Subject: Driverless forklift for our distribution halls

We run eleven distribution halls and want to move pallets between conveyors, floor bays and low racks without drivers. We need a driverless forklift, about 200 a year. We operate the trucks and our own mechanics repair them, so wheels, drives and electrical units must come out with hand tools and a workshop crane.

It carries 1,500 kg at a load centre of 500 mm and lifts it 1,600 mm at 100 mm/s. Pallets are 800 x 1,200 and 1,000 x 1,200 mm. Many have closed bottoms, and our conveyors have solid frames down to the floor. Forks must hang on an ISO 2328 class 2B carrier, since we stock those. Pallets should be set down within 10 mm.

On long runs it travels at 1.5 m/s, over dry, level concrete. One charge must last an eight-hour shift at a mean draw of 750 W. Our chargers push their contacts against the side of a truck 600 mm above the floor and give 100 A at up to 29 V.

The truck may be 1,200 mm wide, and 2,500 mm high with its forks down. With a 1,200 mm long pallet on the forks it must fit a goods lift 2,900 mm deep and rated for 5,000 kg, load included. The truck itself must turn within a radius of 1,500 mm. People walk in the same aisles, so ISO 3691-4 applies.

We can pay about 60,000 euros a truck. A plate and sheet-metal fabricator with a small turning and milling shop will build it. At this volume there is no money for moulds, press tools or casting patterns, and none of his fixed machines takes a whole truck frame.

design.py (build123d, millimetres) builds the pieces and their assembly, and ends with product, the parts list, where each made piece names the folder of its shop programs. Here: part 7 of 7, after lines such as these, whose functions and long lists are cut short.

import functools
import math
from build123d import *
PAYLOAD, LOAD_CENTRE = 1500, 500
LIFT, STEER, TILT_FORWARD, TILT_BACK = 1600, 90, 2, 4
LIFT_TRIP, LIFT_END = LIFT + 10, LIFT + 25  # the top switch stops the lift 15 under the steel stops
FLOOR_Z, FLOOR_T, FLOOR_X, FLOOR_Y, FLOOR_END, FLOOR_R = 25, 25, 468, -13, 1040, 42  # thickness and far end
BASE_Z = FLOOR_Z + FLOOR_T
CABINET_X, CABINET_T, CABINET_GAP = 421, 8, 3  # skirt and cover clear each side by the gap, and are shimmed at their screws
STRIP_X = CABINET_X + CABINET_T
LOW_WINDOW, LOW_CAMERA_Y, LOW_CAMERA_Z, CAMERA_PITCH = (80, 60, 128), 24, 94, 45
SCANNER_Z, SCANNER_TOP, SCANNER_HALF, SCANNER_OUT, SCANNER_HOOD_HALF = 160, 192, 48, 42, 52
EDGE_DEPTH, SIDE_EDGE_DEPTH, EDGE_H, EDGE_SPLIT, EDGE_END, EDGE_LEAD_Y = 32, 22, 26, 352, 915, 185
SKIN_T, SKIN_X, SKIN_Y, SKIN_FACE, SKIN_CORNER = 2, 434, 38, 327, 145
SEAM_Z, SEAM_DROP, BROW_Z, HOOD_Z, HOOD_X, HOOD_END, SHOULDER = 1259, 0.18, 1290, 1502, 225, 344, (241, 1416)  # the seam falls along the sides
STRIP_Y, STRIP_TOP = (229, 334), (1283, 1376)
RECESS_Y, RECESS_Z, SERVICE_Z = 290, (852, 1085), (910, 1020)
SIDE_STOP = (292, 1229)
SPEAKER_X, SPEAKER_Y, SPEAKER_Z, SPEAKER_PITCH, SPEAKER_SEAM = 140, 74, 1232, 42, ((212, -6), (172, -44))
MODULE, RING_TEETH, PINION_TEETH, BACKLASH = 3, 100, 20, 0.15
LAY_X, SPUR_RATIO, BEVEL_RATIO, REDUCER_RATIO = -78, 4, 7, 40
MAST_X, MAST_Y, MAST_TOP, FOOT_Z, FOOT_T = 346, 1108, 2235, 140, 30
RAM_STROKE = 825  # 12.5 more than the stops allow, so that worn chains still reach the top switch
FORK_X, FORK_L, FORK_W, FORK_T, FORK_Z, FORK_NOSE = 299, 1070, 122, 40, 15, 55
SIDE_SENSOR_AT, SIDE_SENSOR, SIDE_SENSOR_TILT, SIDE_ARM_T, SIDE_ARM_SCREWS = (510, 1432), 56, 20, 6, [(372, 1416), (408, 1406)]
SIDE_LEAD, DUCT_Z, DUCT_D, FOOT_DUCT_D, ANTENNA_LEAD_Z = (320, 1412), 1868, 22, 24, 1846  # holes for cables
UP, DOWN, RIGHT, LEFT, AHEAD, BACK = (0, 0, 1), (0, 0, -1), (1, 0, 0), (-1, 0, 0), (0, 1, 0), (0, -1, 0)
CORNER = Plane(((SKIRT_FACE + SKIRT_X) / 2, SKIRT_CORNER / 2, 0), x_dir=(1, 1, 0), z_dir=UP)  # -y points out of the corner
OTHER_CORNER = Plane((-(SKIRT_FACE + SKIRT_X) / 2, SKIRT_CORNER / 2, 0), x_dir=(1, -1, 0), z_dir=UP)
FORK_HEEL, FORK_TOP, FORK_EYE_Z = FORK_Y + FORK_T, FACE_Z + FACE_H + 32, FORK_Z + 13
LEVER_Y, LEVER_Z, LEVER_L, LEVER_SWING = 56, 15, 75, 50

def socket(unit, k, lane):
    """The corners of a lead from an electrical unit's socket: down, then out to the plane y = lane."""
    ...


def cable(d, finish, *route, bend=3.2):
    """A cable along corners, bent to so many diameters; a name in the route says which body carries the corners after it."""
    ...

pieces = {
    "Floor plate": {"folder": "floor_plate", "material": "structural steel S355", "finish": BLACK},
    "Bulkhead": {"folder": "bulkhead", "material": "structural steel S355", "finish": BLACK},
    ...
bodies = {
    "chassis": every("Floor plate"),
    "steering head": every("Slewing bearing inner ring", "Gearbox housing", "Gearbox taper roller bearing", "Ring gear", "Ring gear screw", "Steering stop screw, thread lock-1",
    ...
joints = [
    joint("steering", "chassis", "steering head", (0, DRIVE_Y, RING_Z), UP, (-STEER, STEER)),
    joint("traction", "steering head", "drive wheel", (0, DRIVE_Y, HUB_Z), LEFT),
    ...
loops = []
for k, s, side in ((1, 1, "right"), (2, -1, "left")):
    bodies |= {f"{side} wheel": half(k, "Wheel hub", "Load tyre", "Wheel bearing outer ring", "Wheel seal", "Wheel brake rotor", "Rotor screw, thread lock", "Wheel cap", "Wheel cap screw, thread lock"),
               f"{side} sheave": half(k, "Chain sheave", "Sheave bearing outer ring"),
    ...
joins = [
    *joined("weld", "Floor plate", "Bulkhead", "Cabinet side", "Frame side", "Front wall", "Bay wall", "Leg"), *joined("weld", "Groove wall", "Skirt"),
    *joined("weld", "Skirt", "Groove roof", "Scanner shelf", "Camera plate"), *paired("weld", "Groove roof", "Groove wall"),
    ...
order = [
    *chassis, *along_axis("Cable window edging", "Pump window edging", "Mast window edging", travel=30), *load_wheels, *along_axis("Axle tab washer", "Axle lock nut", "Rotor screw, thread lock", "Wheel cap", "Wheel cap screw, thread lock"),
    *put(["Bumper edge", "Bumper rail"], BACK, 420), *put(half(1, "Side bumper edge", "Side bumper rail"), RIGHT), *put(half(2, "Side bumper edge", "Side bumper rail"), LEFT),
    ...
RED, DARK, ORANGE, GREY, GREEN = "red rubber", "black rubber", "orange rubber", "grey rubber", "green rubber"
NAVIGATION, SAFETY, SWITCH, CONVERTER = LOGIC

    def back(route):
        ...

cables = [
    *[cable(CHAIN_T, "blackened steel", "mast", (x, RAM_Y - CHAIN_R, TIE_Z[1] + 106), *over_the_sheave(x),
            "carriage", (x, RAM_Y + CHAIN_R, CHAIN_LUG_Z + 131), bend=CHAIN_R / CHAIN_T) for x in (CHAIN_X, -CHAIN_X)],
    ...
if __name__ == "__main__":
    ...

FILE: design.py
    for s, face in ((1, CORNER), (-1, OTHER_CORNER)):
        inside = face.from_local_coords((0, 62, SCANNER_Z))
        duct = [(s * 408, EDGE_LEAD_Y, BASE_Z + 4), (s * 408, EDGE_LEAD_Y, 1060), *back(socket(SAFETY, 9, 260))]
        cables += [
            cable(4, GREY, (s * (STRIP_X + SKIN_T - 40), *SIDE_STOP), (s * 360, *SIDE_STOP), *back(socket(SAFETY, 6, 280))),
            cable(6, GREY, face.from_local_coords((0, -4, SCANNER_Z)), inside, (inside.X, inside.Y, 1040), *back(socket(SAFETY, 7 + (s < 0), 270))),
            cable(3.5, DARK, (s * (FLOOR_X + 3), EDGE_LEAD_Y - 5, BASE_Z + 2.5), (s * 408, EDGE_LEAD_Y - 5, BASE_Z + 4), *duct[1:]),
            cable(3.5, DARK, (s * (FLOOR_X - 3), EDGE_SPLIT + 2, BASE_Z + 4), (s * (FLOOR_X - 3), EDGE_LEAD_Y + 3, BASE_Z + 4), *duct),
            cable(3.5, GREY, (s * SPEAKER_X, SPEAKER_Y + 26, SPEAKER_Z), (s * SPEAKER_X, 150, SPEAKER_Z), *back(socket(NAVIGATION, 9, 280))),
            cable(4, DARK, *[(s * SIDE_SENSOR_AT[0], y, SIDE_SENSOR_AT[1]) for y in (HOOD_END, HOOD_END + 20)], *[(s * SIDE_LEAD[0], y, SIDE_LEAD[1]) for y in (HOOD_END + 20, 305)], (s * SIDE_LEAD[0], 305, 1190),
                  *back(socket(NAVIGATION, 10 + (s > 0), 305))),
            *[cable(4, GREEN, *[(s * x, (RECESS_Y + STRIP_Y[1]) / 2, z) for x in (CABINET_X - 20, CABINET_X - 35)], (s * (CABINET_X - 35), 250, z), *back(socket(unit, k, 250)))
              for z, unit, k in zip(SERVICE_Z, (SAFETY, SWITCH), (5, 7 + (s > 0)))],
        ]
    cables += [cable(5, GREEN, (0, LOW_CAMERA_Y, LOW_CAMERA_Z), (0, SKIN_Y + 8, LOW_CAMERA_Z), (0, SKIN_Y + 8, 450), (0, SKIN_Y + 30, 520), (0, SKIN_Y + 30, 1000), *back(socket(SWITCH, 6, 280)))]

    product = {
        "name": "Autonomous counterbalanced forklift AGV",
        "yearly": 200,
        "pieces": pieces,
        "bodies": bodies,
        "joins": joins,
        "joints": joints,
        "loops": loops,
        "stops": [{"joint": "lift", "at": 0, "between": ["Mast roller-1", "Mast foot-1"]}, {"joint": "lift", "at": LIFT_END, "between": ["Carriage cheek-1", "Lift stop screw, thread lock-1"]},
                  *[{"joint": "ram", "at": end, "between": ["Lift cylinder rod-1", "Lift cylinder barrel-1"]} for end in (0, RAM_STROKE)],
                  *[{"joint": "switch lever", "at": end, "between": ["Top switch lever-1", "Top limit switch-1"]} for end in (0, LEVER_SWING)]],
        "couples": [
            {"follows": "layshaft", "drive": "traction", "ratio": BEVEL_RATIO, "between": ["Gearbox layshaft-1", "Gearbox hub-1"], "unit": True},
            {"follows": "traction rotor", "drive": "layshaft", "ratio": -SPUR_RATIO, "between": ["Gearbox input pinion-1", "Gearbox layshaft-1"], "unit": True},
            {"follows": "pinion", "drive": "steering", "ratio": -RING_TEETH / PINION_TEETH, "between": ["Steering pinion-1", "Ring gear-1"]},
            {"follows": "steering rotor", "drive": "pinion", "ratio": REDUCER_RATIO, "between": ["Steering motor rotor-1", "Steering reducer carrier-1"], "unit": True},
            {"follows": "ram", "drive": "lift", "ratio": 0.5, "cable": True},
        ],
        "followers": [{"joint": "switch lever", "between": ["Top switch lever-1", "Carriage tab-1"], "toward": -1}],
        "drives": [
            {"joint": "traction", "by": ["Traction motor stator-1", "Traction motor rotor-1"], "rated": 390, "peak": 800, "speed": 688, "brake": True},  # 1.5 m/s
            {"joint": "steering", "by": ["Steering motor stator-1", "Steering motor rotor-1"], "rated": 400, "peak": 900, "speed": 60},
            {"joint": "lift", "by": ["Lift cylinder barrel-1", "Lift cylinder rod-1"], "rated": 20000, "peak": 21800, "speed": 100, "brake": True},  # 63 bore at 140 bar, halved; held by the check valve
            {"joint": "tilt", "by": ["Tilt cylinder barrel-1", "Tilt cylinder rod-1"], "rated": 24000, "peak": 28000, "speed": 2, "brake": True},
        ],
        "tools": [{"on": "Fork-1", "at": [FORK_X, FORK_HEEL + LOAD_CENTRE, FORK_Z + FORK_T], "payload_kg": PAYLOAD / 2},
                  {"on": "Fork-2", "at": [-FORK_X, FORK_HEEL + LOAD_CENTRE, FORK_Z + FORK_T], "payload_kg": PAYLOAD / 2}],
        "rolls": {"along": AHEAD, "wheels": [["traction", "Drive tyre-1"], ["right wheel", "Load tyre-1"], ["left wheel", "Load tyre-2"]]},
        "cables": cables,
        "tolerances": {"together": [["Steering plate", "Steering riser"], ["Steering riser", "Deck"], ["Steering plate", "Deck"]]},
        "order": order,
        "show": [{"move": {"roll": 700}, "seconds": 1.2}, {"move": {"lift": 250}, "seconds": 0.6}, {"move": {"tilt": TILT_BACK}, "seconds": 0.5},
                 {"move": {"roll": 0}, "seconds": 1}, {"move": {"steering": 70}, "seconds": 0.6}, {"move": {"steering": 0, "lift": LIFT}, "seconds": 1.5},
                 {"move": {"tilt": 0, "roll": 400}, "seconds": 0.8}, {"move": {"lift": LIFT - 120}, "seconds": 0.4}],
        "spec": {"grams": 2760000, "size": [None, None, MAST_TOP], "volts": 25.6, "watts": 750, "run_hours": 8,
                 "loads": [{"on": f"Fork-{k}", "newtons": PAYLOAD * 9.81 / 2, "way": DOWN, "at": [s * FORK_X, FORK_HEEL + LOAD_CENTRE, FORK_Z + FORK_T]} for k, s in ((1, 1), (2, -1))]},
    }
